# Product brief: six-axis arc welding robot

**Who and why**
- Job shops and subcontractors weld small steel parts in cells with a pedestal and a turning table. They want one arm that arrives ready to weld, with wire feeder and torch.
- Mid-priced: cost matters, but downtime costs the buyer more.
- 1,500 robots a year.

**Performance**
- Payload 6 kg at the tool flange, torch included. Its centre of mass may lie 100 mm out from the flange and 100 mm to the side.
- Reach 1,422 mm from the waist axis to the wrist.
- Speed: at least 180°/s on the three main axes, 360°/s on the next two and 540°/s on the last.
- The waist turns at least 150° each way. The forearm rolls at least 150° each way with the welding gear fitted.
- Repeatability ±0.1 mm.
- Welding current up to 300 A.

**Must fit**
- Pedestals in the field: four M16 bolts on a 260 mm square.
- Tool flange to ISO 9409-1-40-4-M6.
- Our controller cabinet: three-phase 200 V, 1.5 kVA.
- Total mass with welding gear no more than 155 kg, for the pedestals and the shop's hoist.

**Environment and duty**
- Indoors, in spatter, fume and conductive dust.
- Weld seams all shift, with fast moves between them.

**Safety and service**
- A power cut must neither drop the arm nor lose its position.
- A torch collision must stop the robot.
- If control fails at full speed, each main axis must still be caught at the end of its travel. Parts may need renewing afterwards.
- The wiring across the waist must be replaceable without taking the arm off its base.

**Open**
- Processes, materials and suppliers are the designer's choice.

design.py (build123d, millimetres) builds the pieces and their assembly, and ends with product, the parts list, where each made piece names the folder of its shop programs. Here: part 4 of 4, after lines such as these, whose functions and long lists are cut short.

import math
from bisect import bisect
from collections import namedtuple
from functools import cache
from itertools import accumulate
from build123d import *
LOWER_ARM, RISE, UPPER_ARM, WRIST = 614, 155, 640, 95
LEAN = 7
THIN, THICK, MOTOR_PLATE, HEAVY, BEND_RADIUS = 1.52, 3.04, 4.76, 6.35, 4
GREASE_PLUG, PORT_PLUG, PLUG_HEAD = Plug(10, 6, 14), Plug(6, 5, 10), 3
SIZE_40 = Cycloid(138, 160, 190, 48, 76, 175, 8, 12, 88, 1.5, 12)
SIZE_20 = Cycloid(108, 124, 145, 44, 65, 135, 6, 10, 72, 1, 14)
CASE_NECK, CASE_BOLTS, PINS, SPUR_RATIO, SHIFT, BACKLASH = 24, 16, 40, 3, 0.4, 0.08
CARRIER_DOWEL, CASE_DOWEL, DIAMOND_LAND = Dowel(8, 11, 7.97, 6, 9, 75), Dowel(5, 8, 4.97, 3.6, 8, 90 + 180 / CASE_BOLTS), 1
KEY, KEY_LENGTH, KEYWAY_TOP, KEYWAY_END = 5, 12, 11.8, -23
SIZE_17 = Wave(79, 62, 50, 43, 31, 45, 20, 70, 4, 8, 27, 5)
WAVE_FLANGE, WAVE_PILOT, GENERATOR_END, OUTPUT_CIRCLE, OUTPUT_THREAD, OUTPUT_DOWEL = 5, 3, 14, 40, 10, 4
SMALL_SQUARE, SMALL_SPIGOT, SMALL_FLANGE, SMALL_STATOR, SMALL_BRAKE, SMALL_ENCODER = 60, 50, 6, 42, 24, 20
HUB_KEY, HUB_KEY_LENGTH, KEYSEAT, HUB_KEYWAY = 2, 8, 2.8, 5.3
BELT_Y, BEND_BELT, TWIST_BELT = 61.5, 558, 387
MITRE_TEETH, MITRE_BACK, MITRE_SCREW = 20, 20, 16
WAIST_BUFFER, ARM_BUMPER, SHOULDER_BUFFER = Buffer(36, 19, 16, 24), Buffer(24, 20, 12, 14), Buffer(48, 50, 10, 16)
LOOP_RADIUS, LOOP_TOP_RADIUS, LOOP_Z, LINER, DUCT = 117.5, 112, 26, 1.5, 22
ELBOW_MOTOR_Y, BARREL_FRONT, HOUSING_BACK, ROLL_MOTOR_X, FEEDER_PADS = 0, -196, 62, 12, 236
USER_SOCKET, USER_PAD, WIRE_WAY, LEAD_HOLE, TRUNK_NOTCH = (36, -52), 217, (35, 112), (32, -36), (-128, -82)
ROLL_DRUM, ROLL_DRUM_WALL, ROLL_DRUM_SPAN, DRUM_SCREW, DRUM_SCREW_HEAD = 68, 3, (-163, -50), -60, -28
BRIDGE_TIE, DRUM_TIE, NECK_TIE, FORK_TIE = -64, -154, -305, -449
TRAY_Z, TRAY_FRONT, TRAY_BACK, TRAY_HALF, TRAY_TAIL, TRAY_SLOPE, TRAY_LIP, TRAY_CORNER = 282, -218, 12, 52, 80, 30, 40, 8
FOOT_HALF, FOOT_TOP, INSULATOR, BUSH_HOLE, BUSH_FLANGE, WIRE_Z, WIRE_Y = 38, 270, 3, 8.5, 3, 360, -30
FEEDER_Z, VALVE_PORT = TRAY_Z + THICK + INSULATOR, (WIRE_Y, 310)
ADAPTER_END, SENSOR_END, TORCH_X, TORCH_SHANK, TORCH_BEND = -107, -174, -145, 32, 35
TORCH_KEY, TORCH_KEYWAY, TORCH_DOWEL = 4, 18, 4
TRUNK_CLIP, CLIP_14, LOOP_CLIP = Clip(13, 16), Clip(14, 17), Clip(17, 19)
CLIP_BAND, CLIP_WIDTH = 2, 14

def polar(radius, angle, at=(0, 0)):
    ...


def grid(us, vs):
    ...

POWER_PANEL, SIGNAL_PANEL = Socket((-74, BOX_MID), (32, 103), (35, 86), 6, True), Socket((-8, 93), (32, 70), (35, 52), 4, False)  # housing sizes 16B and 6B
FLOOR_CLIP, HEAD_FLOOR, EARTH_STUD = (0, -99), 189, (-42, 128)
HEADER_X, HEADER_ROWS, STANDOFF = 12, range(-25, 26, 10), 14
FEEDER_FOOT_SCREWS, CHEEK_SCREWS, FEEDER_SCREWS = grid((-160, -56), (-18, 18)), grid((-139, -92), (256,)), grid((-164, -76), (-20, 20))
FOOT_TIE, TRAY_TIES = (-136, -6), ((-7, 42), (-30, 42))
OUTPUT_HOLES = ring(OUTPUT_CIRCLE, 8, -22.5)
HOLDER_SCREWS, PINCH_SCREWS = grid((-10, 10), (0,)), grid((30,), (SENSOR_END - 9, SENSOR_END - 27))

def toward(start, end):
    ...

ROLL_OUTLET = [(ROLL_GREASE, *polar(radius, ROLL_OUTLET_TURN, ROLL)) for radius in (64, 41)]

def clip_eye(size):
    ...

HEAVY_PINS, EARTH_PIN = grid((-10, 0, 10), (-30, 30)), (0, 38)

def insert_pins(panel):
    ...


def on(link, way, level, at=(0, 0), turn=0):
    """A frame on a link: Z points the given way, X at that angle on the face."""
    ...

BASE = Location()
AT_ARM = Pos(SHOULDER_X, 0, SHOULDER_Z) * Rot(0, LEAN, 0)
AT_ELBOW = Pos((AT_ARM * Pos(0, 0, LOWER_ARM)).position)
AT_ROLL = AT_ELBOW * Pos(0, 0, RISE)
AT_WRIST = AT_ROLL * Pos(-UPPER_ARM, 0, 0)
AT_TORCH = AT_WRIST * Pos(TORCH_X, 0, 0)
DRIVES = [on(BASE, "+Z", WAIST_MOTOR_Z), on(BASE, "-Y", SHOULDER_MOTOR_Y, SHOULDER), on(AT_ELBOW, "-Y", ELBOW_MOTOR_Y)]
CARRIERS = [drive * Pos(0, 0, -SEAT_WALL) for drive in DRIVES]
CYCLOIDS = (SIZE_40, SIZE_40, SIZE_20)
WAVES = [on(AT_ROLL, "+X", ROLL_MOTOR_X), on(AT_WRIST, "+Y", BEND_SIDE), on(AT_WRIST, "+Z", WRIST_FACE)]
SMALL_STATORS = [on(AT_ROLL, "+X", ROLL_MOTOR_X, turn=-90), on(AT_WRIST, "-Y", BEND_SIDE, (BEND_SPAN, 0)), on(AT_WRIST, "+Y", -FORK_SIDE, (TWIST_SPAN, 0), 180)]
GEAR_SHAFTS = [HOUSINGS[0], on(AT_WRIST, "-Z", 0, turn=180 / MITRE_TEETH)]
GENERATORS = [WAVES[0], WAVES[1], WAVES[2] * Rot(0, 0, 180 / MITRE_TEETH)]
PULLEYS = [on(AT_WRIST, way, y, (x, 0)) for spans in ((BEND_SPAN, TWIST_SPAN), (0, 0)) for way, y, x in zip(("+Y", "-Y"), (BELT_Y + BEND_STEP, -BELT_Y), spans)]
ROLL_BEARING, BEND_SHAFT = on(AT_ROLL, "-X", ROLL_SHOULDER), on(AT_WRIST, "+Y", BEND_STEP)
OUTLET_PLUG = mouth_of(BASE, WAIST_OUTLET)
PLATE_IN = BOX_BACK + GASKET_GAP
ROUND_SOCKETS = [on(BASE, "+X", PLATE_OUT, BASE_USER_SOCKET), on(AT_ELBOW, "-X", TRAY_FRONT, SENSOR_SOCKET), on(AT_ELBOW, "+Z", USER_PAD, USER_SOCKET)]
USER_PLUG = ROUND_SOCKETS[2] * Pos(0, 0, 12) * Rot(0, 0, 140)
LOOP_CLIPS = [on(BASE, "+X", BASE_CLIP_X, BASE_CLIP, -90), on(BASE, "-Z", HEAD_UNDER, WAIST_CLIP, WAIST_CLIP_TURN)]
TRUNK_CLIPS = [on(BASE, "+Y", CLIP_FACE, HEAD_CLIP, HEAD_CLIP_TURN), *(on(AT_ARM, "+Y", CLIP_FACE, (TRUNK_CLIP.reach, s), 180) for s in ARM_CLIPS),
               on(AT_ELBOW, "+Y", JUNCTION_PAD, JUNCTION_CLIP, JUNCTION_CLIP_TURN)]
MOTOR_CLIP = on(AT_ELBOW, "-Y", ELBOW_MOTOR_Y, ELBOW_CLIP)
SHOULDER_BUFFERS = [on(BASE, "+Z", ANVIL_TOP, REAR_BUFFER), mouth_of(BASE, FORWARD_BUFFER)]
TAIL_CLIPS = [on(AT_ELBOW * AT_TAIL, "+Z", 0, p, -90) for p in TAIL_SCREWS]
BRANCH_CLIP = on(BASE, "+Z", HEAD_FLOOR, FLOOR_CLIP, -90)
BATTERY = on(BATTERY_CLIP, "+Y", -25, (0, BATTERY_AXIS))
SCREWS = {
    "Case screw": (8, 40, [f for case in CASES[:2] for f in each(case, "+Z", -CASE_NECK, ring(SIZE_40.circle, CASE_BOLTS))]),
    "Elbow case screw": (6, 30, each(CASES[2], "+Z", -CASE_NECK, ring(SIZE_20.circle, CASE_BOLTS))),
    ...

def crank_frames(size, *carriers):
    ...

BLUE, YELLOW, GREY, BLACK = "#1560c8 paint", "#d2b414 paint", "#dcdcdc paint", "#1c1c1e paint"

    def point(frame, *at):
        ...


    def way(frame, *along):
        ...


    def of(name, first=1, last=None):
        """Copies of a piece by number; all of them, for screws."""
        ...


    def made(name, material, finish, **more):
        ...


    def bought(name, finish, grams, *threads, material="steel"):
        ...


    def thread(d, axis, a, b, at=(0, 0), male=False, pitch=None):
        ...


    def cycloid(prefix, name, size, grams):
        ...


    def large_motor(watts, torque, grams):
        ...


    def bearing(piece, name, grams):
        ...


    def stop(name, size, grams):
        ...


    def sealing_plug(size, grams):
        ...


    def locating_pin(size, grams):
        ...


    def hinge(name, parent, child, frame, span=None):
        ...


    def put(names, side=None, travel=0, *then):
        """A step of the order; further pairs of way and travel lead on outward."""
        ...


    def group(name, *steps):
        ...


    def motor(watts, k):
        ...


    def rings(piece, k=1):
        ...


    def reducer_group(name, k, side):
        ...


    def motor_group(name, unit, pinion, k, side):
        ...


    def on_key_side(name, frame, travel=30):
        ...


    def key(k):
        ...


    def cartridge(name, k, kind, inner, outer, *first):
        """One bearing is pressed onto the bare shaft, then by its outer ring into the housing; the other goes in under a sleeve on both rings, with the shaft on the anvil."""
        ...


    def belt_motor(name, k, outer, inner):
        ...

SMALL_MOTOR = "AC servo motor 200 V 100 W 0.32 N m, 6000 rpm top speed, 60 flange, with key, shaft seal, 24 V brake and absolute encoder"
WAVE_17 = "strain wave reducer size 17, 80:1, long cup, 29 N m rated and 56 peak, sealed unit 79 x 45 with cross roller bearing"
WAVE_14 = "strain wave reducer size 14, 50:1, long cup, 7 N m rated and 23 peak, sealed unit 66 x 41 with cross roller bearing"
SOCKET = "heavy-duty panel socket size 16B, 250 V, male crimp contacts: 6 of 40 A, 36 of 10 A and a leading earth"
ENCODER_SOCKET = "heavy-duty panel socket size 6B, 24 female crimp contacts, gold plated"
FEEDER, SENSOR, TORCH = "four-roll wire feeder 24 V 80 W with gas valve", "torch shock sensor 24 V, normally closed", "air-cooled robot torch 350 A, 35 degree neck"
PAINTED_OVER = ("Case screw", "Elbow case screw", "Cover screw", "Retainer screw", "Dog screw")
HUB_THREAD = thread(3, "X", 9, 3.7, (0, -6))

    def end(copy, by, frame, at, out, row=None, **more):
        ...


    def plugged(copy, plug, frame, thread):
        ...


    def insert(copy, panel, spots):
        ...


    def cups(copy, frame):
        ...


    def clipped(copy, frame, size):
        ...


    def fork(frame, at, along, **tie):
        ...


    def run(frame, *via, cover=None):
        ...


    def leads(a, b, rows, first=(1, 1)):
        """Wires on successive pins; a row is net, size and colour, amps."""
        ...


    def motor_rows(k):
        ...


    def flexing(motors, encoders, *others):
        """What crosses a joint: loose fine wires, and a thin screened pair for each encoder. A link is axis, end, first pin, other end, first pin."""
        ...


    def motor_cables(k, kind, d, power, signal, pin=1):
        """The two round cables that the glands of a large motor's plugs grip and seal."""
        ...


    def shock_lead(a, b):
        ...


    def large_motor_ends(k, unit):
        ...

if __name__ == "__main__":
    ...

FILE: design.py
    def small_motor_ends(k, signal_out=(1, 0, 0)):
        return {f"{letter}{k + 3}": end(f"{part} 100-{k}", plug, SMALL_STATORS[k - 1], (SMALL_SQUARE / 2 + 2 - 2 * out[2], 0, z), out, (0, 1, 0))
                for letter, part, plug, z, out in (("m", "Stator", "Micro-Fit 2x3", 34, (1, 0, 0)), ("e", "Encoder", "JST PA 7", SMALL_STATOR + SMALL_BRAKE + 7, signal_out))}

    def halves(names, mates=None):
        """Halves of plug pairs: those toward the base, or those that mate with them."""
        side, more = (-1, lambda name: {"mates": f"{mates}.{name}"}) if mates else (1, lambda name: {})
        return {name: end(copy, plug, frame, at, [side * v for v in out], row, after="Trunk clip-1", keyed="by polarising key and colour", **more(name))
                for name in names for (copy, frame), plug, at, out, row in [PAIRS[name]]}

    # Plug pairs behind the head's service cover, in the junction box and under the rear cap: housing, place, the way toward the base, and the row of pins
    HEAD, HOUSING = ("Turning head-1", BASE), ("Elbow housing-1", AT_ELBOW)
    PAIRS = {"waist power": (HEAD, "Mega-Fit 2x3", (152, -30, 197), (0.5, 0.85, 0), (0.85, -0.5, 0)),
             "shoulder power": (HEAD, "Mega-Fit 2x3", (171, -40, 197), (0.5, 0.85, 0), (0.85, -0.5, 0)),
             "head signal": (HEAD, "Micro-Fit 2x7", (187, -30, 262), (0, 1, 0), (0, 0, 1)),
             "arm power": (HEAD, "Mini-Fit 2x12", (159, 48, 196), (0, -1, 0), (1, 0, 0)), "arm user": (HEAD, "Micro-Fit 2x3", (132, 48, 287), (0, -1, 0), (1, 0, 0)),
             "arm signal": (HEAD, "Micro-Fit 2x7", (187, 48, 262), (0, -1, 0), (0, 0, 1)), "fork signal": (HEAD, "Micro-Fit 2x8", (156, 44, 287), (0, -1, 0), (1, 0, 0)),
             "wrist power": (HOUSING, "Micro-Fit 2x6", (-56, 100, 158), (0, 1, 0), (0, 0, 1)), "wrist signal": (HOUSING, "Micro-Fit 2x7", (-56, 100, 129), (0, 1, 0), (0, 0, 1)),
             "elbow power": (HOUSING, "Mini-Fit 2x3", (16, -48, 152), (0, 0, 1), (0, 1, 0)), "elbow signal": (HOUSING, "Micro-Fit 2x4", (15, -63, 162), (0, 0, 1), (0, 1, 0)),
             "user": (HOUSING, "Micro-Fit 2x3", (42, -8, 201), (0, 1, 0), (1, 0, 0))}
    HEAD_PAIRS, ARM_PAIRS = ("waist power", "shoulder power", "head signal"), ("arm power", "arm user", "arm signal", "fork signal")
    WRIST_PAIRS, ELBOW_PAIRS = ("wrist power", "wrist signal"), ("elbow power", "elbow signal")
    FLEX = "PTFE flex 600 V"
    MOTOR_WIRES = [("AWG16", 4.4, "AWG16", 0.45), ("AWG16", 8.2, "AWG16", 0.45), ("AWG20", 4.4, "AWG24", 0.45), *[("AWG24", 0.9, "AWG24", 0.3)] * 3]
    WELDER_ROWS = [("FEED+", "AWG20 flex red", 3.5), ("FEED-", "AWG20 flex black", 3.5), ("GAS+", "AWG24 flex blue", 0.2), ("GAS-", "AWG24 flex black", 0.2),
                   ("SHOCK1", "AWG24 flex red", 0.02), ("SHOCK2", "AWG24 flex black", 0.02)]
    USER_ROWS = [(net, wire.replace("flex", FLEX), amps) for net, wire, amps in WELDER_ROWS]
    AXES = range(1, 7)
    POWER_PINS = [*HEAVY_PINS[::2], *HEAVY_PINS[1::2], *insert_pins(POWER_PANEL)[:30], EARTH_PIN]
    WAIST_LOOP = [(*polar(LOOP_TOP_RADIUS if z > 150 else LOOP_RADIUS, angle), z) for angle, z in
                  ((-35, 25), (-70, 25), (-105, 25), (-138, 25), (-162, 45), (-172, 94), (-162, 142), (-138, 162), (-110, 162), (-80, 162))]
    ROLL_LOOP = [(x, *polar(41, angle)) for x, angle in ((BRIDGE_TIE, 40), (BRIDGE_TIE, 80), (BRIDGE_TIE, 120), (BRIDGE_TIE, 158), (-73, 195), (-95, 218), (-123, 218), (-145, 195),
                                                        (DRUM_TIE, 158), (DRUM_TIE, 120), (DRUM_TIE, 80), (DRUM_TIE, 40))]
    BRAID, SLEEVE = "braid", "sleeve"  # the sleeve is a closed tube of silicone-coated glass, 600 V and proof against spatter

    harnesses = [
        # The wearing part. It rolls as a U in its sleeve between the two liners, and is renewed with the head in place:
        # its clips' screws are reached through the connector mouth and from above, and its plugs pass the head's floor.
        {"name": "Waist", "after": "Carrier screw-1",
         "ends": {"power": insert("Socket insert-1", POWER_PANEL, POWER_PINS), "welder": cups("Welder socket-1", ROUND_SOCKETS[0]),
                  "earth": end("Earth stud-1", "ring M4", BASE, (PLATE_IN, *EARTH_STUD), (0, 0, -1), (-1, 0, 0)),
                  **{f"j{k}": {"board": "Battery board-1", "ref": f"J{k + 1}", "keyed": "by the axis number on a sleeve"} for k in AXES},
                  "shock": {"board": "Battery board-1", "ref": "J10"}, **halves(HEAD_PAIRS + ARM_PAIRS)},
         "holds": {"encoders": fork(BASE, (205, 62, 78), (-0.8, -0.3, -0.5)), "box": fork(BASE, (168, 46, 52), (-0.95, 0, -0.3)),
                   "base": clipped("Harness clip-1", LOOP_CLIPS[0], LOOP_CLIP), "head": clipped("Loop clip-1", LOOP_CLIPS[1], LOOP_CLIP),
                   "pairs": fork(BASE, (132, 2, 222), (0.7, 0, 0.7))},
         "runs": [run(BASE, "power", 175, "box", cover=BRAID), run(BASE, "earth", 70, (245, -50, 100), "power"), run(BASE, "welder", 105, "box"), run(BASE, "shock", 65, "encoders"),
                  *(run(BASE, f"j{k}", length, "encoders") for k, length in zip(AXES, (58, 57, 55, 57, 60, 65))),
                  run(BASE, "encoders", 49, "box", 85, "base", cover=BRAID), run(BASE, "base", 685, *WAIST_LOOP, "head", cover=SLEEVE),
                  run(BASE, "head", 137, (104, -56, 164), (117, -24, 170), (119, -4, 192), "pairs", cover=SLEEVE),
                  *(run(BASE, "pairs", length, name) for name, length in zip(HEAD_PAIRS + ARM_PAIRS, (55, 75, 85, 60, 85, 90, 90)))],
         **flexing([(k, "power", 6 * k - 5, "arm power", 6 * k - 17) for k in AXES[2:]],
                   [(k, f"j{k}", 1, ("head signal", "arm signal", "fork signal")[(k - 1) // 2], 1 if k % 2 else 8) for k in AXES],
                   *(wire for k, pair in enumerate(HEAD_PAIRS[:2], 1)
                     for wire in (*leads("power", pair, motor_rows(k)[:3], (3 * k - 2, 1)), *leads("power", pair, motor_rows(k)[3:], (3 * k + 4, 4)))),
                   ["PE", f"power.{len(POWER_PINS)}", "earth.1", "AWG16 green-yellow"],
                   *leads("welder", "arm user", USER_ROWS[:4]), *leads("shock", "arm user", USER_ROWS[4:], (1, 5)))},
        {"name": "Head motor leads", "after": "Power plug-2",
         "ends": {**halves(HEAD_PAIRS, "Waist"), **large_motor_ends(1, "450-1"), **large_motor_ends(2, "850-1")},
         "holds": {"waist": fork(BASE, (108, -83, 216), (-1, -0.35, 0.1)), "floor": clipped("Branch clip-1", BRANCH_CLIP, CLIP_14),
                   "shoulder": fork(BASE, (-58, -70, 315), (0, 0.1, 1))},
         "runs": [*(run(BASE, name, length, "waist") for name, length in zip(HEAD_PAIRS, (63, 71, 120))),
                  run(BASE, "waist", 120, (50, -106, 206), "floor", 160, (-52, -96, 240), "shoulder", cover="ties"),
                  run(BASE, "waist", 110, "m1"), run(BASE, "waist", 155, (78, -86, 290), "e1"), run(BASE, "shoulder", 121, "m2"), run(BASE, "shoulder", 140, "e2")],
         "cables": [*motor_cables(1, "6x1.5", 9.5, "waist power", "head signal"), *motor_cables(2, "6x1.5", 9.5, "shoulder power", "head signal", 8)]},
        # One unbroken sleeve from inside the head to inside the junction box
        {"name": "Arm", "after": "Roll motor screw-1",
         "ends": {**halves(ARM_PAIRS, "Waist"), **halves((*WRIST_PAIRS, *ELBOW_PAIRS, "user")), **small_motor_ends(1, (0, 0, -1))},
         "holds": {"head": fork(BASE, (116, 86, 262), (-0.9, 0.2, 0.35)),
                   **{f"trunk{k}": clipped(f"Trunk clip-{k}", frame, TRUNK_CLIP) for k, frame in enumerate(TRUNK_CLIPS, 1)},
                   "junction": fork(AT_ELBOW, (-112, 122, 184), (1, -0.1, -0.2)),
                   "rear": fork(AT_ELBOW, (16, *WIRE_WAY), (1, 0, 0)), "top": fork(AT_ELBOW, (30, 24, 192), (0, -1, 0.3))},
         "runs": [*(run(BASE, name, length, "head") for name, length in zip(ARM_PAIRS, (95, 50, 90, 64))),
                  run(BASE, "head", 155, (66, 118, 288), "trunk1", cover=SLEEVE),
                  # At the elbow the trunk's slack lies behind the strut, not along its front edge
                  run(AT_ARM, "trunk1", 470, (62, 152, -74), (-40, 152, -22), (-36, 152, 92), "trunk2", 186, "trunk3",
                      450, (44, 152, LOWER_ARM - 105), (56, 148, LOWER_ARM + 6), (-36, 136, LOWER_ARM + 62), "trunk4", cover=SLEEVE),
                  run(AT_ELBOW, "trunk4", 90, (-144, 122, 166), "junction", cover=BRAID),
                  run(AT_ELBOW, "junction", 80, (-74, 130, 164), "wrist power"), run(AT_ELBOW, "junction", 100, (-76, 136, 150), "wrist signal"),
                  run(AT_ELBOW, "junction", 245, (-88, 104, 160), (-100, 74, 122), (-92, 48, 109), (-56, 38, 109), "rear", 95, (36, 41, 150), "top", cover=BRAID),
                  run(AT_ELBOW, "rear", 65, (40, 22, 100), "m4", cover=BRAID), run(AT_ELBOW, "rear", 80, (46, 20, 119), "e4", cover=BRAID),
                  run(AT_ELBOW, "top", 29, "user"), run(AT_ELBOW, "top", 95, (22, -26, 193), "elbow power"), run(AT_ELBOW, "top", 105, (18, -34, 196), "elbow signal")],
         **flexing([(k, "arm power", 6 * k - 17, name, pin) for k, name, pin in ((3, "elbow power", 1), (4, "m4", 1), (5, "wrist power", 1), (6, "wrist power", 7))],
                   [(3, "arm signal", 1, "elbow signal", 1), (4, "arm signal", 8, "e4", 1), (5, "fork signal", 1, "wrist signal", 1), (6, "fork signal", 8, "wrist signal", 8)],
                   *leads("arm user", "user", USER_ROWS))},
        {"name": "Elbow motor leads", "after": "Power plug-3",
         "ends": {**halves(ELBOW_PAIRS, "Arm"), **large_motor_ends(3, "450-2")},
         "holds": {"tails": fork(AT_ELBOW, (31, -37, 96), (0.1, 0.2, -1)), "clip": clipped("Lead clip-1", MOTOR_CLIP, CLIP_14),
                   "plugs": fork(AT_ELBOW, (80, -16, -52), (-0.45, -0.35, -0.8))},
         "runs": [*(run(AT_ELBOW, name, length, "tails") for name, length in zip(ELBOW_PAIRS, (50, 69))),
                  run(AT_ELBOW, "tails", 135, (62, -32, 54), "clip", 43, "plugs", cover=SLEEVE), run(AT_ELBOW, "plugs", 94, "m3"), run(AT_ELBOW, "plugs", 125, "e3")],
         "cables": motor_cables(3, "6x0.75", 7.6, *ELBOW_PAIRS)},
        # Soldered and sleeved at the bench; its plug drops through the socket's hole
        {"name": "User pigtail", "after": "User socket-1",
         "ends": {"socket": cups("User socket-1", ROUND_SOCKETS[2]), **halves(["user"], "Arm")},
         "runs": [run(AT_ELBOW, "socket", 43, "user")], "wires": leads("socket", "user", USER_ROWS)},
        # Drawn through the roll shaft once that is in its seals, then looped and tied through the junction box, where it unplugs
        {"name": "Wrist", "after": "Roll output screw-1",
         "ends": {**halves(WRIST_PAIRS, "Arm"), **small_motor_ends(2), **small_motor_ends(3)},
         "holds": {"tails": fork(AT_ELBOW, (BRIDGE_TIE + 1, 58, 132), (0.1, 1, -0.4)),
                   "bridge": fork(AT_ROLL, (BRIDGE_TIE, 42.5, 0), (0, -0.1, 1), tie="Elbow housing-1"),
                   "drum": fork(AT_ROLL, (DRUM_TIE, ROLL_DRUM / 2 + 4.6, 0), (0, 0, -1), tie="Roll drum-1"),
                   "neck": fork(AT_ROLL, (NECK_TIE, 0, 0), (-1, 0, 0), tie="Upper arm-1"),
                   "fork": fork(AT_ROLL, (FORK_TIE, -16, 0), (0, 0, -1), tie="Upper arm-1"), "twist": fork(AT_ROLL, (-505, 5, -35.5), (-1, 0, 0))},
         "runs": [run(AT_ELBOW, "wrist power", 50, "tails"), run(AT_ELBOW, "wrist signal", 36, "tails"),
                  run(AT_ROLL, "tails", 30, "bridge", 360, *ROLL_LOOP, "drum", 240, (DRUM_TIE, 28, -26), (DRUM_TIE, 6, -24), (-160, -3, 0), (-185, -2, 9), "neck", cover=SLEEVE),
                  run(AT_ROLL, "neck", 184, (-376, 0, 35.5), (-430, -2, 35.5), "fork", 88, (-468, 0, -35.5), "twist", cover=BRAID),
                  run(AT_ROLL, "neck", 70, "m5"), run(AT_ROLL, "neck", 70, "e5"),
                  run(AT_ROLL, "twist", 80, (-545, -8, -18), "m6"), run(AT_ROLL, "twist", 85, (-545, 18, -18), "e6")],
         **flexing([(5, "wrist power", 1, "m5", 1), (6, "wrist power", 7, "m6", 1)], [(5, "wrist signal", 1, "e5", 1), (6, "wrist signal", 8, "e6", 1)])},
        {"name": "Encoder bus", "after": "Board screw-1",
         "ends": {"socket": insert("Encoder insert-1", SIGNAL_PANEL, insert_pins(SIGNAL_PANEL)[:18]), "board": {"board": "Battery board-1", "ref": "J1"}},
         "runs": [run(BASE, "socket", 105, (226, 18, 88), "board", cover="twisted")],
         "wires": leads("socket", "board", [("+5V", "AWG24 red", 0.9), ("GND", "AWG24 black", 0.9),
                                            *((f"D{k}{side}", f"AWG26 {colour}", 0.02) for k in AXES for side, colour in (("P", "blue"), ("N", "white"))),
                                            ("FG", "AWG24 green", 0), ("SHOCK2", "AWG26 grey", 0.02), ("FG", "AWG24 green", 0), ("SHOCK1", "AWG26 orange", 0.02)])},
        {"name": "Battery lead", "after": "Battery-1",
         "ends": {"pack": end("Battery-1", "lead", BATTERY, (0, 0, 50), (0, 0, 1)), "board": {"board": "Battery board-1", "ref": "J8"}},
         "runs": [run(BASE, "pack", 70, (240, 38, 62), "board")],
         "wires": leads("pack", "board", [("PACK1", "AWG26 red", 0.001), ("GND", "AWG26 black", 0.001)])},
        {"name": "Feeder",
         "ends": {"plug": plugged("User socket-1", "Signal plug-4", USER_PLUG, 17), "sensor": cups("Round socket-1", ROUND_SOCKETS[1]),
                  "motor": end("Feeder motor-1", "spade 4.8", AT_ELBOW, (-110, 40, 352), (1, 0, 0), (0, 1, 0), pitch=9),
                  "valve": end("Feeder body-1", "spade 4.8", AT_ELBOW, (-66, 20, FEEDER_Z + 7), (1, 0, 0), (0, 1, 0), pitch=9)},
         "holds": {"under": fork(AT_ELBOW, (-2, -8, 250), (-0.4, 1, 0)),
                   "below": fork(AT_ELBOW, (*TRAY_TIES[0], TRAY_Z - 3.5), (0, 1, 0), tie="Feeder tray-1"),
                   "over": fork(AT_ELBOW, (*TRAY_TIES[1], TRAY_Z + THICK + 3.5), (0, -1, 0), tie="Feeder tray-1"),
                   "foot": fork(AT_ELBOW, (*FOOT_TIE, FEEDER_PADS + THICK + 2.5), (-1, 0, 0), tie="Feeder foot-1")},
         "runs": [run(AT_ELBOW, "plug", 30, "under", 66, "below", 84, (-7, 60, 276), (-18, 74, 283), (-30, 60, 290), "over", cover=SLEEVE),
                  run(AT_ELBOW, "under", 145, (-56, 0, 252), "foot", 75, "sensor", cover=SLEEVE),
                  run(AT_ELBOW, "over", 125, (-34, 20, 312), "motor", cover=SLEEVE), run(AT_ELBOW, "over", 42, "valve", cover=SLEEVE)],
         "wires": [wire for k, name in enumerate(("motor", "valve", "sensor")) for wire in leads("plug", name, WELDER_ROWS[2 * k:2 * k + 2], (2 * k + 1, 1))]},
        {"name": "Torch control lead",
         "ends": {"plug": end("Round socket-1", "M17 7", ROUND_SOCKETS[1], (0, 0, 34), (0, 0, 1), drawn="Sensor plug-1"),
                  "torch": end("Torch plug-1", "lead", AT_ELBOW, (-325, WIRE_Y, WIRE_Z - 30), (0, 0, -1))},
         "runs": [run(AT_ELBOW, "plug", 125, "torch")], "cables": [shock_lead("plug", "torch")]},
        {"name": "Shock sensor lead",
         "ends": {"sensor": end("Shock sensor-1", "lead", AT_WRIST, (17, -44, -118), (0, -1, 0)), "torch": end("Torch body-1", "lead", AT_TORCH, (19, 0, -150), (1, 0, 0))},
         "runs": [run(AT_WRIST, "sensor", 235, (-20, -68, -150), (-83, -40, -196), "torch")],
         "cables": [shock_lead("sensor", "torch")]},
    ]

    product = {
        "name": "Six-axis arc welding robot",
        "yearly": 1500,
        "pieces": {
            **made("Base", "cast iron", BLUE),
            # The foundry solution treats the A356 castings and ages them to T6 before they are milled; the plans list no step for it
            **made("Turning head", "aluminium A356", BLUE),
            **made("Lower arm", "aluminium A356", BLUE),
            **made("Elbow housing", "aluminium A356", BLUE),
            **made("Upper arm", "aluminium A356", BLUE),
            **made("Wrist body", "aluminium A356", BLUE),
            **made("Fork cover", "aluminium A380", BLUE),
            **made("Rear cap", "aluminium A380", BLUE),
            **made("Service cover", "steel DC01", BLUE),
            **made("Drum liner", "PP", "white plastic"),
            **made("Pedestal liner", "PP", "white plastic"),
            **made("Junction cover", "steel DC01", BLUE),
            **made("Hatch cover", "steel DC01", YELLOW),
            **made("Plug guard", "steel DC01", YELLOW),
            **made("Stop dog", "alloy steel 42CrMo4", BLUE),
            **made("Clamp ring", "structural steel S355", "blackened steel"),
            **made("Junction gasket", "rubber NBR", "black rubber"),
            **made("Trunk bung", "rubber CR", "black rubber"),
            **made("Floor bung", "rubber CR", "black rubber"),
            **made("Connector plate", "mild steel S235", BLUE),
            **made("Plate gasket", "rubber NBR", "black rubber"),
            **made("Battery board", "FR4", "green plastic"),
            **made("Large pinion", "case-hardening steel 16MnCr5", "steel"),
            **made("Small pinion", "case-hardening steel 16MnCr5", "steel"),
            **made("Roll shaft", "steel C45", "steel"),
            **made("Roll drum", "acetal (POM)", "white plastic"),
            **made("Roll liner", "PP", "white plastic", flexible=True),
            **made("Roll retainer", "aluminium 6061-T6", BLUE),
            **made("Motor plate", "mild steel S235", "zinc steel"),
            **made("Pulley", "aluminium 6061-T6", "aluminium"),
            **made("Pulley flange", "aluminium 6061-T6", "aluminium"),
            **made("Bend shaft", "steel C45", "steel"),
            **made("Bend cap", "aluminium 6061-T6", "aluminium"),
            **made("Gear housing", "steel C45", "steel"),
            **made("Gear shaft", "steel C45", "steel"),
            **made("Twist housing", "steel C45", "steel"),
            **made("Twist shaft", "steel C45", "steel"),
            **made("Wrist cap", "aluminium 6061-T6", BLUE),
            **made("Tool flange", "steel C45", "blackened steel"),
            **made("Feeder foot", "aluminium 5052-H32", GREY),
            **made("Feeder bracket", "aluminium 5052-H32", GREY),
            **made("Feeder tray", "aluminium 5052-H32", "aluminium"),
            **made("Feeder insulator", "acetal (POM)", "white plastic"),
            **made("Sensor adapter", "aluminium 6061-T6", "aluminium"),
            **made("Torch holder", "aluminium 6061-T6", "aluminium"),
            **cycloid("", "cycloidal reducer size 40, 412 N m, with main bearings and output seal", SIZE_40, (3700, 4900, 350)),
            **cycloid("elbow", "cycloidal reducer size 20, 167 N m, with main bearings and output seal", SIZE_20, (1800, 2560, 170)),
            **large_motor(450, 2.9, (3100, 1300)),
            **large_motor(850, 5.4, (3900, 1700)),
            "Stator 100": bought(SMALL_MOTOR, BLACK, 400),
            "Rotor 100": bought(SMALL_MOTOR, "steel", 140),
            "Brake 100": bought(SMALL_MOTOR, BLACK, 220),
            "Encoder 100": bought(SMALL_MOTOR, "#2c2c30 paint", 50),
            "Circular spline": bought(WAVE_17, "steel", 420),
            "Flexspline": bought(WAVE_17, "steel", 190, *(thread(SIZE_17.out_bolt, "Z", -SIZE_17.length, OUTPUT_THREAD - SIZE_17.length, p) for p in OUTPUT_HOLES)),
            "Wave generator": bought(WAVE_17, "steel", 70, HUB_THREAD),
            "Twist circular spline": bought(WAVE_14, "steel", 320),
            "Twist flexspline": bought(WAVE_14, "steel", 155),
            "Twist wave generator": bought(WAVE_14, "steel", 45, HUB_THREAD),
            "Mitre gear": bought("hardened mitre gear, module 1, 20 teeth, bore 8", "steel", 15, thread(3, "X", 8, 3.7, (0, MITRE_SCREW))),
            "Bend belt": bought(f"timing belt 60 S4.5M {BEND_BELT}", "black rubber", 10, material="rubber"),
            "Twist belt": bought(f"timing belt 60 S4.5M {TWIST_BELT}", "black rubber", 7, material="rubber"),
            **bearing("Front bearing", "ball bearing 6814 open, 70 x 90 x 10", 135),
            **bearing("Wrist bearing", "ball bearing 6808-2RS, 40 x 52 x 7", 33),
            **bearing("Shaft bearing", "ball bearing 688-2RS with contact seals, 8 x 16 x 5", 4),
            "Input seal": bought("radial shaft seal 30 x 45 x 7, NBR", "black rubber", 10, material="rubber NBR"),
            "Roll seal": bought("radial shaft seal 70 x 85 x 8, NBR", "black rubber", 24, material="rubber NBR"),
            "Case seal": {"bought": f"ORING {SIZE_40.pilot - 5}x3"},
            "Elbow case seal": {"bought": f"ORING {SIZE_20.pilot - 5}x3"},
            "Key": bought(f"parallel key DIN 6885 B {KEY} x {KEY} x {KEY_LENGTH}", "steel", 2.4),
            "Hub key": bought(f"parallel key DIN 6885 A {HUB_KEY} x {HUB_KEY} x {HUB_KEY_LENGTH}", "steel", 0.2),
            "Bumper": stop("stop bumper 24 x 20, urethane 6 thick on a flanged 10.9 steel core with M12 stud", ARM_BUMPER, 40),
            # An overrun at full speed flattens the urethane and then bends the pin, at about 40 kN; it is renewed afterwards
            "Waist buffer": stop("stop pin 36 x 19, urethane 10 thick on a flanged 10.9 steel core with M16 x 1.5 stud", WAIST_BUFFER, 95),
            "Shoulder buffer": stop("solid urethane buffer 48 x 50, 95 Shore A, 360 J at 21 mm, on a steel plate with M10 stud", SHOULDER_BUFFER, 160),
            "Hoist plug": bought("socket plug M12 x 10, pre-coated with thread-locking sealant", BLUE, 6, thread(12, "Z", 0, -10, male=True)),
            "Port plug": sealing_plug(PORT_PLUG, 2.5),
            "Bearing shim": bought("shim ring 15.8 x 12 for a 688 bearing, picked from 0.7 to 1.3 thick for 0.05 of end play", "steel", 0.6),
            "Output dowel": {"bought": f"ISO2338 {OUTPUT_DOWEL}x12"},
            "Carrier dowel": locating_pin(CARRIER_DOWEL, 6.3),
            "Case dowel": locating_pin(CASE_DOWEL, 1.9),
            "Sensor dowel": {"bought": f"ISO2338 {TORCH_DOWEL}x12"},
            "Feeder washer": {"bought": "ISO7089 M6"},
            "Loop washer": {"bought": "ISO7089 M6"},
            "Lead grommet": bought("slit cable grommet 20 x 13 x 8", "black rubber", 2, material="rubber"),
            "Battery clip": bought("spring steel cell clip 19 with foot, M4", "zinc steel", 6),
            "Grease plug": sealing_plug(GREASE_PLUG, 6),
            "Grease nipple": bought("grease nipple DIN 71412 A M6", "zinc steel", 4, thread(6, "Z", 0, -6, male=True)),
            "Pulley set screw": {"bought": "ISO4026 M3x6"},
            "Hub set screw": {"bought": "ISO4026 M3x4"},
            "Tool pin": {"bought": "ISO2338 6x16"},
            "Standoff": {"bought": f"STANDOFF M3x{STANDOFF}"},
            "Tail nut": {"bought": "ISO4032 M6"},
            "Cheek nut": bought("self-clinching nut M8, knurled shank", "zinc steel", 4, thread(8, "Z", -2.2, 5.5)),
            "Earth washer": bought("toothed lock washer DIN 6798 A 4.3", "zinc steel", 0.1),
            "Base earth washer": bought("toothed lock washer DIN 6798 A 6.4", "zinc steel", 0.3),
            "Pinion washer": bought("copper sealing washer DIN 7603 A 5 x 9 x 1", "copper", 0.4, material="copper"),
            "Feeder bush": bought("insulating shoulder bush M6, 18 x 3 on 8.2 x 8.8", "brown plastic", 1.2, material="phenolic laminate"),
            "Socket nut": bought("lock nut M16 x 1.5", "nickel", 5, thread(16, "Z", 0, 4), material="brass"),
            "Main socket": bought(SOCKET, "aluminium", 90, material="aluminium"),
            "Socket insert": bought(SOCKET, "grey plastic", 55, material="PC"),
            "Encoder socket": bought(ENCODER_SOCKET, "aluminium", 75, material="aluminium"),
            "Encoder insert": bought(ENCODER_SOCKET, "grey plastic", 42, material="PC"),
            "Round socket": bought("M17 panel socket, 7 solder cups 7 A", "nickel", 25, thread(16, "Z", 0, -12, male=True), thread(17, "Z", 12, 3, male=True, pitch=1), material="brass"),
            "User socket": bought("M17 flanged socket, 7 solder cups 7 A", "nickel", 30, thread(17, "Z", 12, 3, male=True, pitch=1), material="brass"),
            "Welder socket": bought("M17 panel socket for the welder's lead, 7 solder cups 7 A", "nickel", 25, thread(16, "Z", 0, -12, male=True), material="brass"),
            "Power plug": bought("M23 angled power plug, 6 pins", "#303034 paint", 110, thread(23, "Z", -6, 0, pitch=1), material="zinc"),
            "Signal plug": bought("M17 angled plug, 7 pins", "#303034 paint", 55, thread(17, "Z", -6, 0, pitch=1), material="zinc"),
            "Sensor plug": bought("M17 straight plug, 7 pins", "#384040 paint", 40, thread(17, "Z", -6, 0, pitch=1), material="zinc"),
            "Battery": bought("lithium battery pack 3.6 V 4 Ah, with leads", "#6a3fa0 plastic", 32),
            "Harness clip": bought(f"cushioned P-clip {LOOP_CLIP.bore}, M6", "zinc steel", 13),
            "Loop clip": bought(f"cushioned P-clip {LOOP_CLIP.bore} with welded M6 nut", "zinc steel", 16, thread(6, "Z", CLIP_BAND, CLIP_BAND + 5.2)),
            "Lead clip": bought("cushioned P-clip 14, M6", "zinc steel", 11),
            "Trunk clip": bought(f"cushioned P-clip {TRUNK_CLIP.bore}, M6", "zinc steel", 10),
            "Tail clip": bought("cushioned P-clip 14, M6", "zinc steel", 11),
            "Branch clip": bought("cushioned P-clip 14, M6", "zinc steel", 11),
            "Feeder body": bought(FEEDER, "aluminium", 1600, *(thread(6, "Z", FEEDER_Z, FEEDER_Z + 12, p) for p in FEEDER_SCREWS),
                                  thread(10, "X", -216, -208, VALVE_PORT), material="aluminium"),
            "Feeder motor": bought(FEEDER, "#c8c8c8 paint", 1700),
            "Feeder outlet": bought(FEEDER, "brass", 260, thread(30, "X", -258, -244, (WIRE_Y, WIRE_Z), True, 2), material="brass"),
            "Feeder valve": bought(FEEDER, "black plastic", 90, thread(10, "X", -216, -208, VALVE_PORT, True), material="PA6"),
            "Torch plug": bought("Euro plug and bend guard of the 350 A torch cable", "#2c2c30 plastic", 380, thread(30, "X", -248, -258, (WIRE_Y, WIRE_Z), pitch=2), material="PA6"),
            "Shock sensor": bought(SENSOR, "aluminium", 480, material="aluminium"),
            "Sensor stem": bought(SENSOR, "black plastic", 120, *(thread(6, "Z", SENSOR_END, SENSOR_END + 13, p) for p in HOLDER_SCREWS)),
            "Torch body": bought(TORCH, "black plastic", 520, material="brass"),
            "Neck nut": bought(TORCH, "chrome", 40, material="brass"),
            "Torch neck": bought(TORCH, "black plastic", 210, material="copper"),
            "Gas nozzle": bought(TORCH, "nickel", 50, material="copper"),
            "Contact tip": bought(TORCH, "copper", 18, material="copper"),
            **{name: {"bought": f"ISO4762 M{d}x{length}", "finish": BLUE if name in PAINTED_OVER else "blackened steel"} for name, (d, length, _) in SCREWS.items()},
        },
        "bodies": {
            "base": ["Base-1"],
            "head": ["Turning head-1", "Hatch cover-1", "Plug guard-1", "Stop dog-1", "Loop clip-1", "Branch clip-1", "Clip screw-9", "Trunk clip-1", *of("Reducer carrier", 1, 2),
                     *of("Input seal", 1, 2), *motor(450, 1)[:3], *motor(850, 1)[:3], *of("Power plug", 1, 2), *of("Signal plug", 1, 2), *of("Carrier screw"),
                     *of("Motor screw", 1, 8), *of("Dog screw"), *of("Guard screw"), "Loop washer-1", "Loop screw-1", "Clip screw-3", "Service cover-1", *of("Lid screw", 1, 8),
                     *of("Shoulder buffer", 1, 2), "Floor bung-1", "Grease nipple-2", "Port plug-1", *of("Clamp ring", 1, 2), *of("Carrier dowel", 1, 2)],
            "lower arm": ["Lower arm-1", "Reducer case-2", "Case seal-2", "Elbow reducer case-1", "Elbow case seal-1", *of("Bumper", 1, 2), *of("Case dowel", 2, 3),
                          *of("Grease plug", 2, 5), *of("Trunk clip", 2, 3), *of("Case screw", 17), *of("Elbow case screw"), *of("Clip screw", 4, 5)],
            "elbow": ["Elbow housing-1", "Rear cap-1", "Junction cover-1", "Grease nipple-1", "Elbow reducer carrier-1", "Input seal-3", *motor(450, 2)[:3],
                      *motor(100, 1)[:3], "Power plug-3", *of("Signal plug", 3, 4), "Roll retainer-1", *of("Roll seal", 1, 2), "Front bearing outer-1",
                      "Junction gasket-1", "Trunk bung-1", "Lead grommet-1", "Clamp ring-3", "Carrier dowel-3", *of("Port plug", 2, 3), *of("Feeder washer", 1, 4),
                      "User socket-1", *of("User socket screw"), *of("Hoist plug", 1, 2), "Lead clip-1", "Clip screw-2", "Roll liner-1",
                      "Circular spline-1", "Round socket-1", "Socket nut-2", "Trunk clip-4", *of("Tail clip", 1, 2), *of("Tail nut", 1, 2), "Feeder foot-1",
                      "Feeder bracket-1", "Feeder tray-1", "Feeder insulator-1", "Feeder body-1", "Feeder motor-1", "Feeder outlet-1", "Feeder valve-1", "Torch plug-1",
                      "Sensor plug-1", *of("Feeder bush", 1, 4), *of("Cheek nut", 1, 4), *of("Elbow carrier screw"), *of("Motor screw", 9), *of("Clip screw", 6, 8), *of("Lid screw", 9),
                      *of("Retainer screw"), *of("Roll reducer screw"), *of("Roll motor screw"), *of("Cover screw", 13), *of("Foot screw"), *of("Cheek screw"), *of("Feeder screw")],
            "upper arm": ["Upper arm-1", *of("Fork cover", 1, 2), "Roll shaft-1", "Roll drum-1", "Drum screw-1", "Front bearing inner-1", *of("Port plug", 6, 7), "Wrist bearing outer-1",
                          "Shaft bearing outer-6", "Flexspline-1", "Circular spline-2", *motor(100, 2)[:3], *motor(100, 3)[:3], *of("Motor plate", 1, 2),
                          "Bend belt-1", "Twist belt-1", "Bend cap-1", *of("Neck screw"), *of("Roll output screw"), *of("Bend cap screw"),
                          *of("Small motor screw"), *of("Tension screw"), *of("Cover screw", 1, 12)],
            "wrist": ["Wrist body-1", "Wrist cap-1", "Gear housing-1", "Twist housing-1", "Bearing shim-1", "Output dowel-1", "Wrist bearing inner-1", *of("Shaft bearing outer", 1, 5), "Flexspline-2",
                      "Twist circular spline-1", *of("Port plug", 4, 5), *of("Bend output screw"), *of("Wrist cap screw"), *of("Housing screw"), *of("Twist housing screw")],
            "flange": ["Tool flange-1", "Tool pin-1", "Twist flexspline-1", "Sensor adapter-1", "Shock sensor-1", "Sensor stem-1", "Torch holder-1", "Torch body-1",
                       "Neck nut-1", "Torch neck-1", "Gas nozzle-1", "Contact tip-1", *of("Twist output screw"), *of("Tool screw"), *of("Sensor screw"),
                       *of("Holder screw"), *of("Pinch screw"), *of("Sensor dowel", 1, 3)],
            **{f"{axis} crank {k}": [f"{piece}-{first + k}"] for axis, piece, first in
               (("waist", "Crank gear", 0), ("shoulder", "Crank gear", 2), ("elbow", "Elbow crank gear", 0)) for k in (1, 2)},
            "waist rotor": ["Rotor 450-1", "Large pinion-1", "Key-1", "Pinion washer-1", "Pinion screw-1"],
            "shoulder rotor": ["Rotor 850-1", "Large pinion-2", "Key-2", "Pinion washer-2", "Pinion screw-2"],
            "elbow rotor": ["Rotor 450-2", "Small pinion-1", "Key-3", "Pinion washer-3", "Pinion screw-3"],
            "roll rotor": ["Rotor 100-1", "Wave generator-1", "Hub set screw-1"],

            "bend rotor": ["Rotor 100-2", "Pulley-1", *of("Pulley flange", 1, 2), "Pulley set screw-1"],
            "twist rotor": ["Rotor 100-3", "Pulley-2", *of("Pulley flange", 3, 4), "Pulley set screw-2"],
            "bend input": ["Bend shaft-1", "Wave generator-2", "Hub set screw-2", "Pulley-3", "Pulley set screw-3", *of("Shaft bearing inner", 5, 6), *of("Hub key", 5, 6)],
            "cross shaft": ["Gear shaft-1", "Mitre gear-1", "Hub set screw-4", "Pulley-4", "Pulley set screw-4", *of("Shaft bearing inner", 1, 2), *of("Hub key", 1, 2)],
            "twist input": ["Twist shaft-1", "Mitre gear-2", "Hub set screw-5", "Twist wave generator-1", "Hub set screw-3", *of("Shaft bearing inner", 3, 4), *of("Hub key", 3, 4)],
        },
        # Seals, the pins and the small bearings' bores are tight by their own tolerance and drawn at nominal size; standoffs and cheek nuts are clinched
        "joins": [[a, b, "press"] for a, b in [
            ("Input seal-1", "Turning head-1"), ("Input seal-2", "Turning head-1"), ("Input seal-3", "Elbow housing-1"), ("Roll seal-1", "Roll retainer-1"),
            ("Front bearing inner-1", "Roll shaft-1"), ("Roll seal-2", "Elbow housing-1"), ("Lead grommet-1", "Elbow housing-1"),
            ("Wrist bearing inner-1", "Gear housing-1"), ("Tool pin-1", "Tool flange-1"),
            *zip(of("Carrier dowel", 1, 3), ("Reducer carrier-1", "Reducer carrier-2", "Elbow reducer carrier-1")),
            *zip(of("Case dowel", 1, 3), ("Base-1", "Lower arm-1", "Lower arm-1")), *zip(of("Sensor dowel", 1, 3), ("Torch holder-1", "Torch holder-1", "Shock sensor-1")),
            *zip(of("Shaft bearing inner", 1, 6), ("Gear shaft-1", "Gear shaft-1", "Twist shaft-1", "Twist shaft-1", "Bend shaft-1", "Bend shaft-1")),
            *zip(of("Shaft bearing outer", 1, 4), ("Gear housing-1", "Gear housing-1", "Twist housing-1", "Twist housing-1")),
            ("Shaft bearing outer-6", "Bend cap-1"), ("Output dowel-1", "Wrist body-1"),
            *grid(of("Standoff", 1, 4), ["Connector plate-1"]), *grid(of("Cheek nut", 1, 4), ["Feeder foot-1"]),
            *grid(of("Pulley flange", 1, 2), ["Pulley-1"]), *grid(of("Pulley flange", 3, 4), ["Pulley-2"])]
        ] + [["Torch holder-1", "Torch body-1", "clamp"], ["Battery clip-1", "Battery-1", "clamp"],
             ["Trunk bung-1", "Elbow housing-1", "glue"], ["Floor bung-1", "Turning head-1", "glue"]],
        "joints": [
            hinge("waist", "base", "head", CARRIERS[0], [-170, 170]),
            hinge("shoulder", "head", "lower arm", CARRIERS[1], [-90 + LEAN, 155 + LEAN]),
            hinge("elbow", "lower arm", "elbow", on(CARRIERS[2], "-Z", 0), [-86 + LEAN, 160 + LEAN]),
            hinge("roll", "elbow", "upper arm", ROLL_BEARING, [-180, 180]),
            hinge("bend", "upper arm", "wrist", on(AT_WRIST, "+Y", 0), [-45, 225]),
            # This is the bare flange's range: pointing down, the torch meets the upper arm near half a turn, which the controller must bar
            hinge("twist", "wrist", "flange", on(AT_WRIST, "-Z", -WRIST), [-360, 360]),
            *(hinge(f"{axis} crank {k}", link, f"{axis} crank {k}", frame * Pos(0, 0, -26))
              for axis, link, size, carrier in zip(("waist", "shoulder", "elbow"), ("head", "head", "elbow"), CYCLOIDS, CARRIERS)
              for k, frame in enumerate(crank_frames(size, carrier), 1)),
            *(hinge(name, link, name, frame) for name, link, frame in [
                ("waist rotor", "head", DRIVES[0]), ("shoulder rotor", "head", DRIVES[1]), ("elbow rotor", "elbow", DRIVES[2]),
                ("roll rotor", "elbow", on(WAVES[0], "-Z", 0)), ("bend rotor", "upper arm", PULLEYS[0]), ("twist rotor", "upper arm", PULLEYS[1]),
                ("bend input", "upper arm", PULLEYS[2]), ("cross shaft", "wrist", PULLEYS[3]), ("twist input", "wrist", GEAR_SHAFTS[1])]),
        ],
        "couples": [
            *({"follows": f"{axis} crank {k}", "drive": axis, "ratio": sense * PINS, "between": [f"{piece}-{first + k}", other], "unit": True}
              for axis, sense, piece, first, other in (("waist", -1, "Crank gear", 0, "Reducer carrier-1"), ("shoulder", 1, "Crank gear", 2, "Reducer case-2"),
                                                       ("elbow", 1, "Elbow crank gear", 0, "Elbow reducer carrier-1")) for k in (1, 2)),
            {"follows": "waist rotor", "drive": "waist crank 1", "ratio": -SPUR_RATIO, "between": ["Large pinion-1", "Crank gear-1"]},
            {"follows": "shoulder rotor", "drive": "shoulder crank 1", "ratio": -SPUR_RATIO, "between": ["Large pinion-2", "Crank gear-3"]},
            {"follows": "elbow rotor", "drive": "elbow crank 1", "ratio": -SPUR_RATIO, "between": ["Small pinion-1", "Elbow crank gear-1"]},
            {"follows": "roll rotor", "drive": "roll", "ratio": -80, "between": ["Wave generator-1", "Flexspline-1"], "unit": True},
            {"follows": "bend input", "drive": "bend", "ratio": -80, "between": ["Wave generator-2", "Flexspline-2"], "unit": True},
            {"follows": "bend rotor", "drive": "bend input", "between": ["Pulley-1", "Pulley-3"], "belt": "Bend belt-1"},
            {"follows": "twist input", "drive": "twist", "ratio": -50, "between": ["Twist wave generator-1", "Twist flexspline-1"], "unit": True},
            {"follows": "cross shaft", "drive": "twist input", "ratio": -1, "between": ["Mitre gear-1", "Mitre gear-2"]},
            {"follows": "twist rotor", "drive": "cross shaft", "between": ["Pulley-2", "Pulley-4"], "belt": "Twist belt-1"},
        ],
        # Torques are the motor's times ratio and efficiency, or the reducer's rating where that is less.
        # At the top speeds the motors turn 4400, 4000, 4400, 5470, 5470 and 5080 rpm; the large ones then induce 176 V of the 200 at most.
        "drives": [
            {"joint": "waist", "by": ["Stator 450-1", "Rotor 450-1"], "rated": 270, "peak": 860, "speed": 220, "brake": True},
            {"joint": "shoulder", "by": ["Stator 850-1", "Rotor 850-1"], "rated": 412, "peak": 1029, "speed": 200, "brake": True},
            {"joint": "elbow", "by": ["Stator 450-2", "Rotor 450-2"], "rated": 167, "peak": 412, "speed": 220, "brake": True},
            {"joint": "roll", "by": ["Stator 100-1", "Rotor 100-1"], "rated": 18, "peak": 53, "speed": 410, "brake": True},
            {"joint": "bend", "by": ["Stator 100-2", "Rotor 100-2"], "rated": 18, "peak": 53, "speed": 410, "brake": True},
            {"joint": "twist", "by": ["Stator 100-3", "Rotor 100-3"], "rated": 7, "peak": 23, "speed": 610, "brake": True, "with": "bend"},
        ],
        "tools": [{"on": "Tool flange-1", "at": point(AT_WRIST, 0, 0, -WRIST), "payload_kg": 6}],
        "harnesses": harnesses,
        # Supply rails, all from the controller's cabinet through the sockets on the base:
        #   200 V three-phase from six amplifiers, socket 1: waist 4.4 A, shoulder 8.2 A, elbow 4.4 A, roll, bend and twist 0.9 A each; peaks 14, 17, 7 and 2.7 A.
        #     The phases of waist and shoulder take the 40 A contacts, and the frame's earth the leading one
        #   24 V from six brake outputs, socket 1: 0.45 A for each large brake, 0.3 A for each small one
        #   5 V, 0.9 A, and six data pairs to the encoder inputs, socket 2, by way of the battery board; 3.6 V backup from the pack
        #   frame ground for the six screens, socket 2, bonded to the earthed plate by the board's standoffs
        #   24 V, 20 mA, from the controller's stop circuit through the shock sensor and back, socket 2
        #   24 V from the welding source, round socket: feeder motor 3.5 A, gas valve 0.2 A
        #   up to 350 A and shielding gas from the welding source, by the supply lead to the feeder and by the torch cable to the tip
        # The stop buttons on cabinet and pendant open the amplifiers' contactors and drop the brake outputs.
        # The torch cable (wire liner, current, gas, two sensor cores) and the supply lead are bought made up, and drawn without their cores.
        # Both hang free, the lead from its tail clips: the points on upper arm and head only shape them
        # The torch cable has 520 mm between its two flexible guards, of which half a turn of roll takes 480; the slack bows to the far side
        "cables": [
            {"d": 17, "finish": "black rubber", "through": [
                ["elbow", point(AT_ELBOW, -510, WIRE_Y, WIRE_Z), [-1, 0, 0]], ["upper arm", point(AT_WRIST, -55, 125, 235), [-0.9, 0, -0.4]],
                ["flange", point(AT_TORCH, 0, 0, 43), [0, 0, -1]]]},
            {"d": 14, "finish": "black rubber", "through": [
                ["elbow", point(AT_ELBOW, -56, WIRE_Y, 306), [1, 0, 0]], *(["elbow", point(clip, *clip_eye(CLIP_14)), way(clip, 0, 1, 0)] for clip in TAIL_CLIPS),
                ["elbow", point(AT_ELBOW, 122, -40, 150), [0.15, 0, -1]], ["head", [94, -40, 720], [0.15, 0, -1]], ["head", [230, -40, 388], [0.55, 0, -0.83]],
                ["base", [640, -40, 7], [1, 0, 0]]]},
        ],
        "order": [
            put("Base-1"), {"put": ["Grease plug-1"], "from": way(OUTLET_PLUG), "travel": 60}, put("Case dowel-1", "+Z", 70),
            put(["Waist buffer-1", "Base earth washer-1"], "+Z", 60), put("Earth screw-1", "+Z", 40),
            put("Drum liner-1", "+Z", 170), put("Liner screw-1", "-Y", 20, "+Z", 60), put("Pedestal liner-1", "+Z", 170), put("Liner screw-2", "+X", 190),
            put("Harness clip-1", "+Z", 30, "+X", 180), put("Clip screw-1", "+X", 190),
            reducer_group("waist reducer", 1, "-Z"), put("@waist reducer", "+Z", 100), put(of("Case screw", 1, 16), "+Z", 80),
            group("head", put("Turning head-1"), put(["Input seal-1", "Floor bung-1"], "-Z", 30), put("Input seal-2", "+Y", 160),
                  put("Branch clip-1", "+Z", 40, "+Y", 40, "+Z", 330), put(["Clip screw-9", "Grease nipple-2", "Shoulder buffer-1"], "+Z", 370),
                  {"put": ["Shoulder buffer-2"], "from": way(SHOULDER_BUFFERS[1]), "travel": 80}, put("Port plug-1", "-X", 30),
                  put("Loop clip-1", "-Z", 30), put("Loop washer-1", "+Z", 370), put("Loop screw-1", "+Z", 370)),
            put("@head", "+Z", 60), put("Clamp ring-1", "+Z", 400), put(of("Carrier screw", 1, 6), "+Z", 400), put("Stop dog-1", "-X", 110), put(of("Dog screw"), "-X", 110),
            motor_group("waist motor", motor(450, 1), "Large pinion-1", 1, "-Z"), put("@waist motor", "+Z", 50, "+X", 14, "+Z", 370),
            put(of("Motor screw", 1, 4), "+Z", 370), put("Power plug-1", "-Y", 8, "+Z", 300), put("Signal plug-1", "-Y", 8, "+Z", 300),
            group("lower arm", put("Lower arm-1"), put(of("Grease plug", 2, 5), "+Y", 50), put([*of("Bumper", 1, 2), *of("Case dowel", 2, 3)], "-Y", 30),
                  reducer_group("shoulder reducer", 2, "+Y"), put("@shoulder reducer", "-Y", 60), put(of("Case screw", 17), "-Y", 80),
                  group("elbow reducer", put(["Elbow reducer case-1", "Elbow reducer carrier-1", *of("Elbow crank gear", 1, 2)]), put("Elbow case seal-1", "+Y", 40),
                        put("Carrier dowel-3", "-Y", 30)),
                  put("@elbow reducer", "-Y", 90), put(of("Elbow case screw"), "-Y", 80)),
            put("@lower arm", "+Y", 160), put("Clamp ring-2", "-Y", 220), put(of("Carrier screw", 7), "-Y", 220),
            motor_group("shoulder motor", motor(850, 1), "Large pinion-2", 2, "+Y"), put("@shoulder motor", "-Y", 240), put(of("Motor screw", 5, 8), "-Y", 200),
            put(["Power plug-2", "Signal plug-2"], "+X", 380),
            group("elbow", put("Elbow housing-1"), put("Input seal-3", "+Y", 130), put("Grease nipple-1", "-Y", 40), put("Hoist plug-1", "-Y", 40),
                  {"put": ["Port plug-3"], "from": way(toward(*ROLL_OUTLET), 0, 0, -1), "travel": 50},
                  put("Port plug-2", "+X", 30), put("Roll seal-2", "-X", 50), put("Hoist plug-2", "+Y", 100)),
            put("@elbow", "-Y", 320), put("Clamp ring-3", "-Y", 220), put(of("Elbow carrier screw"), "-Y", 220),
            motor_group("elbow motor", motor(450, 2), "Small pinion-1", 3, "+Y"), put("@elbow motor", "-Y", 240), put(of("Motor screw", 9), "-Y", 200),
            put(["Power plug-3", "Signal plug-3"], "-Z", 30, "-Y", 150), put("Lead grommet-1", "-Z", 12, "+X", 90), put("Lead clip-1", "-Y", 160), put("Clip screw-2", "-Y", 160),
            group("upper arm", put("Upper arm-1"),
                  group("wrist", put("Wrist body-1"), cartridge("twist gear", 2, "Twist", "+Z", "-Z"), put("@twist gear", "-Z", 60), put(of("Twist housing screw"), "-Z", 50),
                        put("Output dowel-1", "+Y", 30), put("Port plug-4", "+X", 30), put("Port plug-5", "-X", 30), key(4), put("Twist wave generator-1", "-Z", 30), on_key_side("Hub set screw-3", GENERATORS[2], 50),
                        group("twist reducer", put(["Twist circular spline-1", "Twist flexspline-1"]), put("Tool flange-1", "-Z", 20),
                              put(of("Twist output screw"), "+Z", 50), put("Tool pin-1", "-Z", 20)),
                        put("@twist reducer", "-Z", 30), put("Wrist cap-1", "-Z", 60), put(of("Wrist cap screw"), "-Z", 70)),
                  put("@wrist", "-X", 100), put(["Circular spline-2", "Flexspline-2"], "+Y", 60), put(of("Bend output screw"), "-Y", 80),
                  cartridge("cross gear", 1, "Gear", "+Y", "-Y", put(rings("Wrist"), "+Y", 30)), put("@cross gear", "-Y", 60), put(of("Housing screw"), "-Y", 50),
                  put("Bearing shim-1", "+Y", 50),
                  group("bend input", put("Bend shaft-1"), key(5), put("Wave generator-2", "+Y", 50), put("Hub set screw-2", "+X", 30), put(rings("Shaft", 5), "-Y", 20)),
                  put("@bend input", "+Y", 50),
                  group("bend cap", put("Bend cap-1"), put(rings("Shaft", 6), "-Y", 20)), put("@bend cap", "+Y", 40), key(6), put(of("Bend cap screw"), "+Y", 40),
                  put(of("Port plug", 6, 7), "+Y", 30), key(2), put("Pulley-3", "+Y", 30), put("Pulley-4", "-Y", 30), put(of("Pulley set screw", 3, 4), "+X", 450),
                  belt_motor("bend motor", 1, "+Y", "-Y"), put("@bend motor", "+Y", 120), belt_motor("twist motor", 2, "-Y", "+Y"), put("@twist motor", "-Y", 120),
                  # The belts are endless: they are slipped over the pulleys while the motor plates are slack
                  {"put": ["Bend belt-1", "Twist belt-1"], "in_place": "wound"}, put(of("Tension screw", 1, 4), "+Y", 40), put(of("Tension screw", 5), "-Y", 40),
                  group("roll shaft", put("Roll shaft-1"), put(rings("Front"), "-X", 40), put("Roll retainer-1", "-X", 40), put("Roll seal-1", "-X", 30)),
                  put("@roll shaft", "+X", 20), put(of("Neck screw"), "+X", 220), put("Roll drum-1", "+X", 140), put("Drum screw-1", "-Z", 40)),
            put("@upper arm", "-X", 260), put(of("Retainer screw", 1, 3), "-X", 40, "+Z", 90), put(of("Retainer screw", 4), "-X", 40, "-Z", 90),
            put(["Circular spline-1", "Flexspline-1"], "+X", 110), put([*of("Roll output screw"), *of("Roll reducer screw")], "+X", 110),
            {"put": ["Roll liner-1"], "in_place": "wound"},
            group("roll motor", put(motor(100, 1)), put("Wave generator-1", "-X", 30), put("Hub set screw-1", "+Y", 40)),
            put("@roll motor", "+X", 110), put(of("Roll motor screw"), "+X", 120),
            group("user socket", put("User socket-1")), put("@user socket", "+Z", 40), put(of("User socket screw"), "+Z", 40),
            put(of("Trunk clip", 1, 4), "+Y", 70), put(of("Clip screw", 3, 6), "+Y", 70), put("Trunk bung-1", "+Y", 50), put("Junction gasket-1", "+Y", 30), put("Plate gasket-1", "+X", 20),
            group("connector plate", put("Connector plate-1"), put(of("Standoff", 1, 4), "+X", 20), put(["Main socket-1", "Socket insert-1"], "+X", 30),
                  put(["Encoder socket-1", "Encoder insert-1"], "+X", 50), put(of("Socket screw"), "+X", 50), put("Welder socket-1", "+X", 50), put("Socket nut-1", "-X", 30),
                  put(["Battery board-1", "Earth washer-1"], "-X", 30), put([*of("Board screw"), "Earth stud-1"], "-X", 30),
                  put("Battery clip-1", "-X", 40), put("Battery screw-1", "-X", 40), put("Battery-1", "+Z", 80)),
            put("@connector plate", "+X", 45), put(of("Plate screw"), "+X", 50),
            put("Hatch cover-1", "-Y", 60), put(of("Lid screw", 1, 4), "-Y", 60), put("Service cover-1", "+X", 40), put(of("Lid screw", 5, 8), "+X", 40),
            put("Junction cover-1", "+Y", 40), put(of("Lid screw", 9), "+Y", 40),
            put("Fork cover-1", "+Y", 45), put(of("Cover screw", 1, 6), "+Y", 45), put("Fork cover-2", "-Y", 45), put(of("Cover screw", 7, 12), "-Y", 45),
            put("Rear cap-1", "+X", 60), put(of("Cover screw", 13), "+X", 70), put("Plug guard-1", "-Y", 70), put(of("Guard screw"), "-Y", 40),
            group("foot", put("Feeder foot-1"), put(of("Cheek nut", 1, 2), "+Y", 10, "+Z", 30), put(of("Cheek nut", 3, 4), "-Y", 10, "+Z", 30)),
            put("Signal plug-4", "+Z", 30), put("@foot", "+Z", 40), put(of("Foot screw"), "+Z", 60),
            group("feeder", put(["Feeder body-1", "Feeder motor-1", "Feeder outlet-1", "Feeder valve-1"]), put("Feeder insulator-1", "-Z", 20), put("Feeder tray-1", "-Z", 20),
                  put("Round socket-1", "-X", 60), put("Socket nut-2", "+X", 20, "-Z", 40), put("Feeder bracket-1", "-Z", 60),
                  put(of("Feeder bush", 1, 4), "-Z", 60), put(of("Feeder washer", 1, 4), "-Z", 60), put(of("Feeder screw"), "-Z", 80),
                  *({"put": of(name, k, k + 1), "from": way(TAIL_CLIPS[0], 0, 0, side), "travel": 60} for name, k, side in (("Tail clip", 1, 1), ("Clip screw", 7, 1), ("Tail nut", 1, -1)))),
            put("@feeder", "+Z", 60), put(of("Cheek screw", 1, 2), "-Y", 80), put(of("Cheek screw", 3), "+Y", 80),
            put("Sensor adapter-1", "-Z", 30), put(of("Tool screw"), "-Z", 40),
            group("sensor", put(["Shock sensor-1", "Sensor stem-1"]), put("Sensor dowel-3", "+Z", 20)),
            put("@sensor", "-Z", 20), put(of("Sensor screw"), "-Z", 90),
            group("torch", put(["Torch body-1", "Neck nut-1"]), group("holder", put("Torch holder-1"), put(of("Sensor dowel", 1, 2), "+Z", 20)),
                  put("@holder", "-Z", 70), put(of("Pinch screw"), "-X", 50), put(["Torch neck-1", "Gas nozzle-1", "Contact tip-1"], "-Z", 20)),
            put("@torch", "-Z", 300), put(of("Holder screw"), "-Z", 60), put(["Torch plug-1", "Sensor plug-1"], "-X", 40),
        ],
        "show": [
            {"move": {"waist": -35, "shoulder": 28, "elbow": -6, "roll": 25, "bend": 45, "twist": -25}, "seconds": 1.3},
            {"move": {"waist": -22, "shoulder": 45, "elbow": 4, "roll": 15, "bend": 55, "twist": -20}, "seconds": 0.7},
            {"move": {"waist": 22, "shoulder": 45, "elbow": 4, "roll": -15, "bend": 55, "twist": 20}, "seconds": 2.2, "steady": True},
            {"move": {"waist": 140, "shoulder": 15, "elbow": 18, "roll": -35, "bend": 25, "twist": 40}, "seconds": 1.3},
            {"move": {"waist": 0, "shoulder": 0, "elbow": 0, "roll": 0, "bend": 0, "twist": 0}, "seconds": 1.3},
        ],
        "stands": False,
        "mounted": ["Base-1"],
        "spec": {"grams": 139000, "volts": 200, "watts": 1500, "mates": [["Tool flange-1", "PCD 40"], ["Base-1", "holes 260"]]},
    }
